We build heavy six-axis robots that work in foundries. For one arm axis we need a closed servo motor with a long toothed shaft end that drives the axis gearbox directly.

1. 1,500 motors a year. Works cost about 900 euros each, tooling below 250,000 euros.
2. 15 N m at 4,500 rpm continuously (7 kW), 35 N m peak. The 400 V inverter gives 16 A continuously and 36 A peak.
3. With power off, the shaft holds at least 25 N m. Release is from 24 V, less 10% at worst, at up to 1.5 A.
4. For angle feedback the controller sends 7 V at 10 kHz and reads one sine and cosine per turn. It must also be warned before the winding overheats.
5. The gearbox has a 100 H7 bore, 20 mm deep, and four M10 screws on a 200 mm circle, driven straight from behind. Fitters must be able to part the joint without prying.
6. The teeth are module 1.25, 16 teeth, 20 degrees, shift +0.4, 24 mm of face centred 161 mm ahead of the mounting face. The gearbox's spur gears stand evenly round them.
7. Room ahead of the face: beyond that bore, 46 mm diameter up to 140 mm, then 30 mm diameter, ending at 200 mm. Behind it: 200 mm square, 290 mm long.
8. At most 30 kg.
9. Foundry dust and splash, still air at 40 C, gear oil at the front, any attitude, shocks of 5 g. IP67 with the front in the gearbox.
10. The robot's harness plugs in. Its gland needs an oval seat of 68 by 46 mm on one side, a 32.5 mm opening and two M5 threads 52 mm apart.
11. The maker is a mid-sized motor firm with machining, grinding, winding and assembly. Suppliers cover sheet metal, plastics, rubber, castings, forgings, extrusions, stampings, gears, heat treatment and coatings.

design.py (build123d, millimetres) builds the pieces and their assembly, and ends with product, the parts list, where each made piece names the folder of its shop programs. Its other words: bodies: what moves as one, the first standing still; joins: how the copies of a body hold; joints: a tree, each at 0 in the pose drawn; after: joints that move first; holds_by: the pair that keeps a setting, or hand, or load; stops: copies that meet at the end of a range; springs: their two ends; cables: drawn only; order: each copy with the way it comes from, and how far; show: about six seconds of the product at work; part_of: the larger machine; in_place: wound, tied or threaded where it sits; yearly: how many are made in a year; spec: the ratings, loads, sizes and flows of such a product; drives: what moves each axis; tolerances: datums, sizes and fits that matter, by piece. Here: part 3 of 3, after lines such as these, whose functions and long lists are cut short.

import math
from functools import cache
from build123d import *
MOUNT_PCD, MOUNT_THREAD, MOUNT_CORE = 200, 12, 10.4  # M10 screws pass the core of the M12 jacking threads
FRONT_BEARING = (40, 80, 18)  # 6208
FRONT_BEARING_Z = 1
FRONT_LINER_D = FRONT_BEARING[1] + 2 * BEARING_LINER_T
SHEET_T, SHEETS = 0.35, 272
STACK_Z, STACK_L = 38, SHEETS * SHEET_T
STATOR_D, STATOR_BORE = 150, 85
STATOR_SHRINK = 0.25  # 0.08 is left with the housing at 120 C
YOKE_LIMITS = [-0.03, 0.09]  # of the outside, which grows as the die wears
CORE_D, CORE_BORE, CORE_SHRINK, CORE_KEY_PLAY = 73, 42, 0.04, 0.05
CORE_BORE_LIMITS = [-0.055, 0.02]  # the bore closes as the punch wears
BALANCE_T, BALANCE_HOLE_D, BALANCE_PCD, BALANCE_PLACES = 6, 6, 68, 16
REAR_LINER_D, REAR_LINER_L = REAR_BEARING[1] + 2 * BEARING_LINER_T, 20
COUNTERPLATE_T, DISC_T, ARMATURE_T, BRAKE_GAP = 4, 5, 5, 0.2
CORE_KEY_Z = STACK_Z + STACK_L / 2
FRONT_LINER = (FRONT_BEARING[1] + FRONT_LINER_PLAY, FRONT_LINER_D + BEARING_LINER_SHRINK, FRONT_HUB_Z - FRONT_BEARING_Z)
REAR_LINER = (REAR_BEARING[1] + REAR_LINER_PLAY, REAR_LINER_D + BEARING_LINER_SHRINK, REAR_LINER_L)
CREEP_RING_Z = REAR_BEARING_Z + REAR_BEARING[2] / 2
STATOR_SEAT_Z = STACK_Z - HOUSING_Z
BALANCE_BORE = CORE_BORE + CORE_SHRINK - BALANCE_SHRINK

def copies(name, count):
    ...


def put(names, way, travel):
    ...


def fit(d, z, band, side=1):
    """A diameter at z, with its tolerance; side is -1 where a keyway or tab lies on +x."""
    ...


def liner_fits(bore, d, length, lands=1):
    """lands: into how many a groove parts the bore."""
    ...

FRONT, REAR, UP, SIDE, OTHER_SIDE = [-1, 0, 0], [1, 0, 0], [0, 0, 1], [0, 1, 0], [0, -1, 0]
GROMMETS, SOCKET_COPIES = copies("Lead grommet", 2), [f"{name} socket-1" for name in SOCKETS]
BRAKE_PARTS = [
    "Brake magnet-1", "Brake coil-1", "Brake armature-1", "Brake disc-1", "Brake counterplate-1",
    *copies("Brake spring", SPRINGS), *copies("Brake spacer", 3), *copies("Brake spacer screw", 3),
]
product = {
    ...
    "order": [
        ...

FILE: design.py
        {"put": ["Magnet band-1"], "in_place": "wound"}, put("Brake key-1", SIDE, 15), put("Brake hub-1", REAR, 90), put("Hub circlip-1", REAR, 60),
        # The rotor is balanced. The brake goes on its hub before the rear bearing, which is wider than the brake's bore.
        put(BRAKE_PARTS, REAR, 90), put(["Rear bearing inner ring-1", "Rear bearing outer ring-1"], REAR, 55), put("@rear shield", REAR, 70), put(copies("Brake screw", 3), REAR, 65),
        # The shaft now stands on its tail, and the stator comes down on guide posts that bear the magnets' pull; a sleeve bears on the front bearing's inner ring.
        # The wired power, thermistor and brake sockets pass through the shield's window, and their leads are drawn after them.
        put("@housed stator", FRONT, 240), put("Bearing circlip-1", FRONT, 60),
        put("Shaft seal-1", FRONT, 55), put("Pinion key-1", SIDE, 15), put("Pinion-1", FRONT, 40), put("Pinion screw-1", FRONT, 145),
        put(copies("Lock washer", 4), REAR, 50), put(copies("Rear housing screw", 4), REAR, 75),
        *[put(half, REAR, 55) for half in GROMMETS],
        put("Resolver shim-1", REAR, 35), put("Resolver key-1", OTHER_SIDE, 3), put(["Resolver rotor-1", "Resolver stator-1"], REAR, 35), put("Resolver washer-1", REAR, 10), put("Resolver bolt-1", REAR, 25),
        # With the brake released, direct current from U to V and W draws the rotor to its zero. The resolver's stator is turned until it reads 0, and is clamped there.
        put("Resolver clamp-1", REAR, 30), put(copies("Clamp screw", 2), REAR, 35), put("Earth lug-1", REAR, 40), put("Earth washer-1", REAR, 40), put("Earth screw-1", REAR, 50),
        # The leads' loops let the sockets be snapped into the bracket above the housing's rim.
        {"group": "sockets", "steps": [{"put": ["Socket bracket-1"]}, put(SOCKET_COPIES, FRONT, 20)]},
        put("@sockets", REAR, 45), put(copies("Bracket screw", 3), REAR, 50),
        {"group": "lid", "steps": [{"put": ["Rear cover-1"]}, put("Joint O-ring-3", FRONT, 15)]},
        put("@lid", REAR, 25), put(copies("Cover screw", 4), REAR, 30), put("Port O-ring-1", UP, 10), put("Port cap-1", UP, 15),
        {"put": copies("Pocket sealant", 4), "in_place": "poured"}, put(["Code label-1", "Rating label-1"], UP, 5), put("Pilot O-ring-1", FRONT, 180),
    ],
    # A liner's bore, its outside and its seat in the casting together set the bearing's fit.
    "tolerances": {
        "Front flange": {"features": [fit(FRONT_LINER_D, FRONT_BEARING_Z + FRONT_BEARING[2] / 2, "JS6")]},
        "Rear housing": {"features": [fit(REAR_LINER_D, CREEP_RING_Z, "JS6")]},
        "Front bearing liner": liner_fits(*FRONT_LINER),
        "Rear bearing liner": liner_fits(*REAR_LINER, lands=2),
        # Stator, rotor core and balance rings stay tight when the motor is hot.
        "Stator housing": {"features": [fit(STATOR_D - STATOR_SHRINK, STATOR_SEAT_Z + STACK_L / 2, "JS7", side=-1)]},
        "Stator lamination": {"features": [fit(STATOR_D, SHEET_T / 2, YOKE_LIMITS, side=-1)]},
        "Rotor shaft": {"features": [fit(CORE_BORE + CORE_SHRINK, CORE_KEY_Z, "js5")]},
        "Rotor lamination": {"features": [fit(CORE_BORE, SHEET_T / 2, CORE_BORE_LIMITS, side=-1)]},
        "Balance ring": {"features": [fit(BALANCE_BORE, BALANCE_T / 2, "JS7")]},
    },
    "show": [
        {"move": {"brake release": BRAKE_GAP}, "seconds": 0.4},
        {"move": {"shaft": 720}, "seconds": 2.5},
        {"move": {"shaft": 0}, "seconds": 2.5},
        {"move": {"brake release": 0}, "seconds": 0.4},
    ],
    "spec": {
        "size": [440, 180, 180], "grams": 26500, "watts": 7065,
        "volts": 400, "ip": 67,
        "mates": [["Front flange-1", f"PCD {MOUNT_PCD}"]],
        "loads": [{"joint": "shaft", "newton_metres": 35}],  # the reducer's spur gears stand evenly round the pinion, so their side loads cancel
    },
}
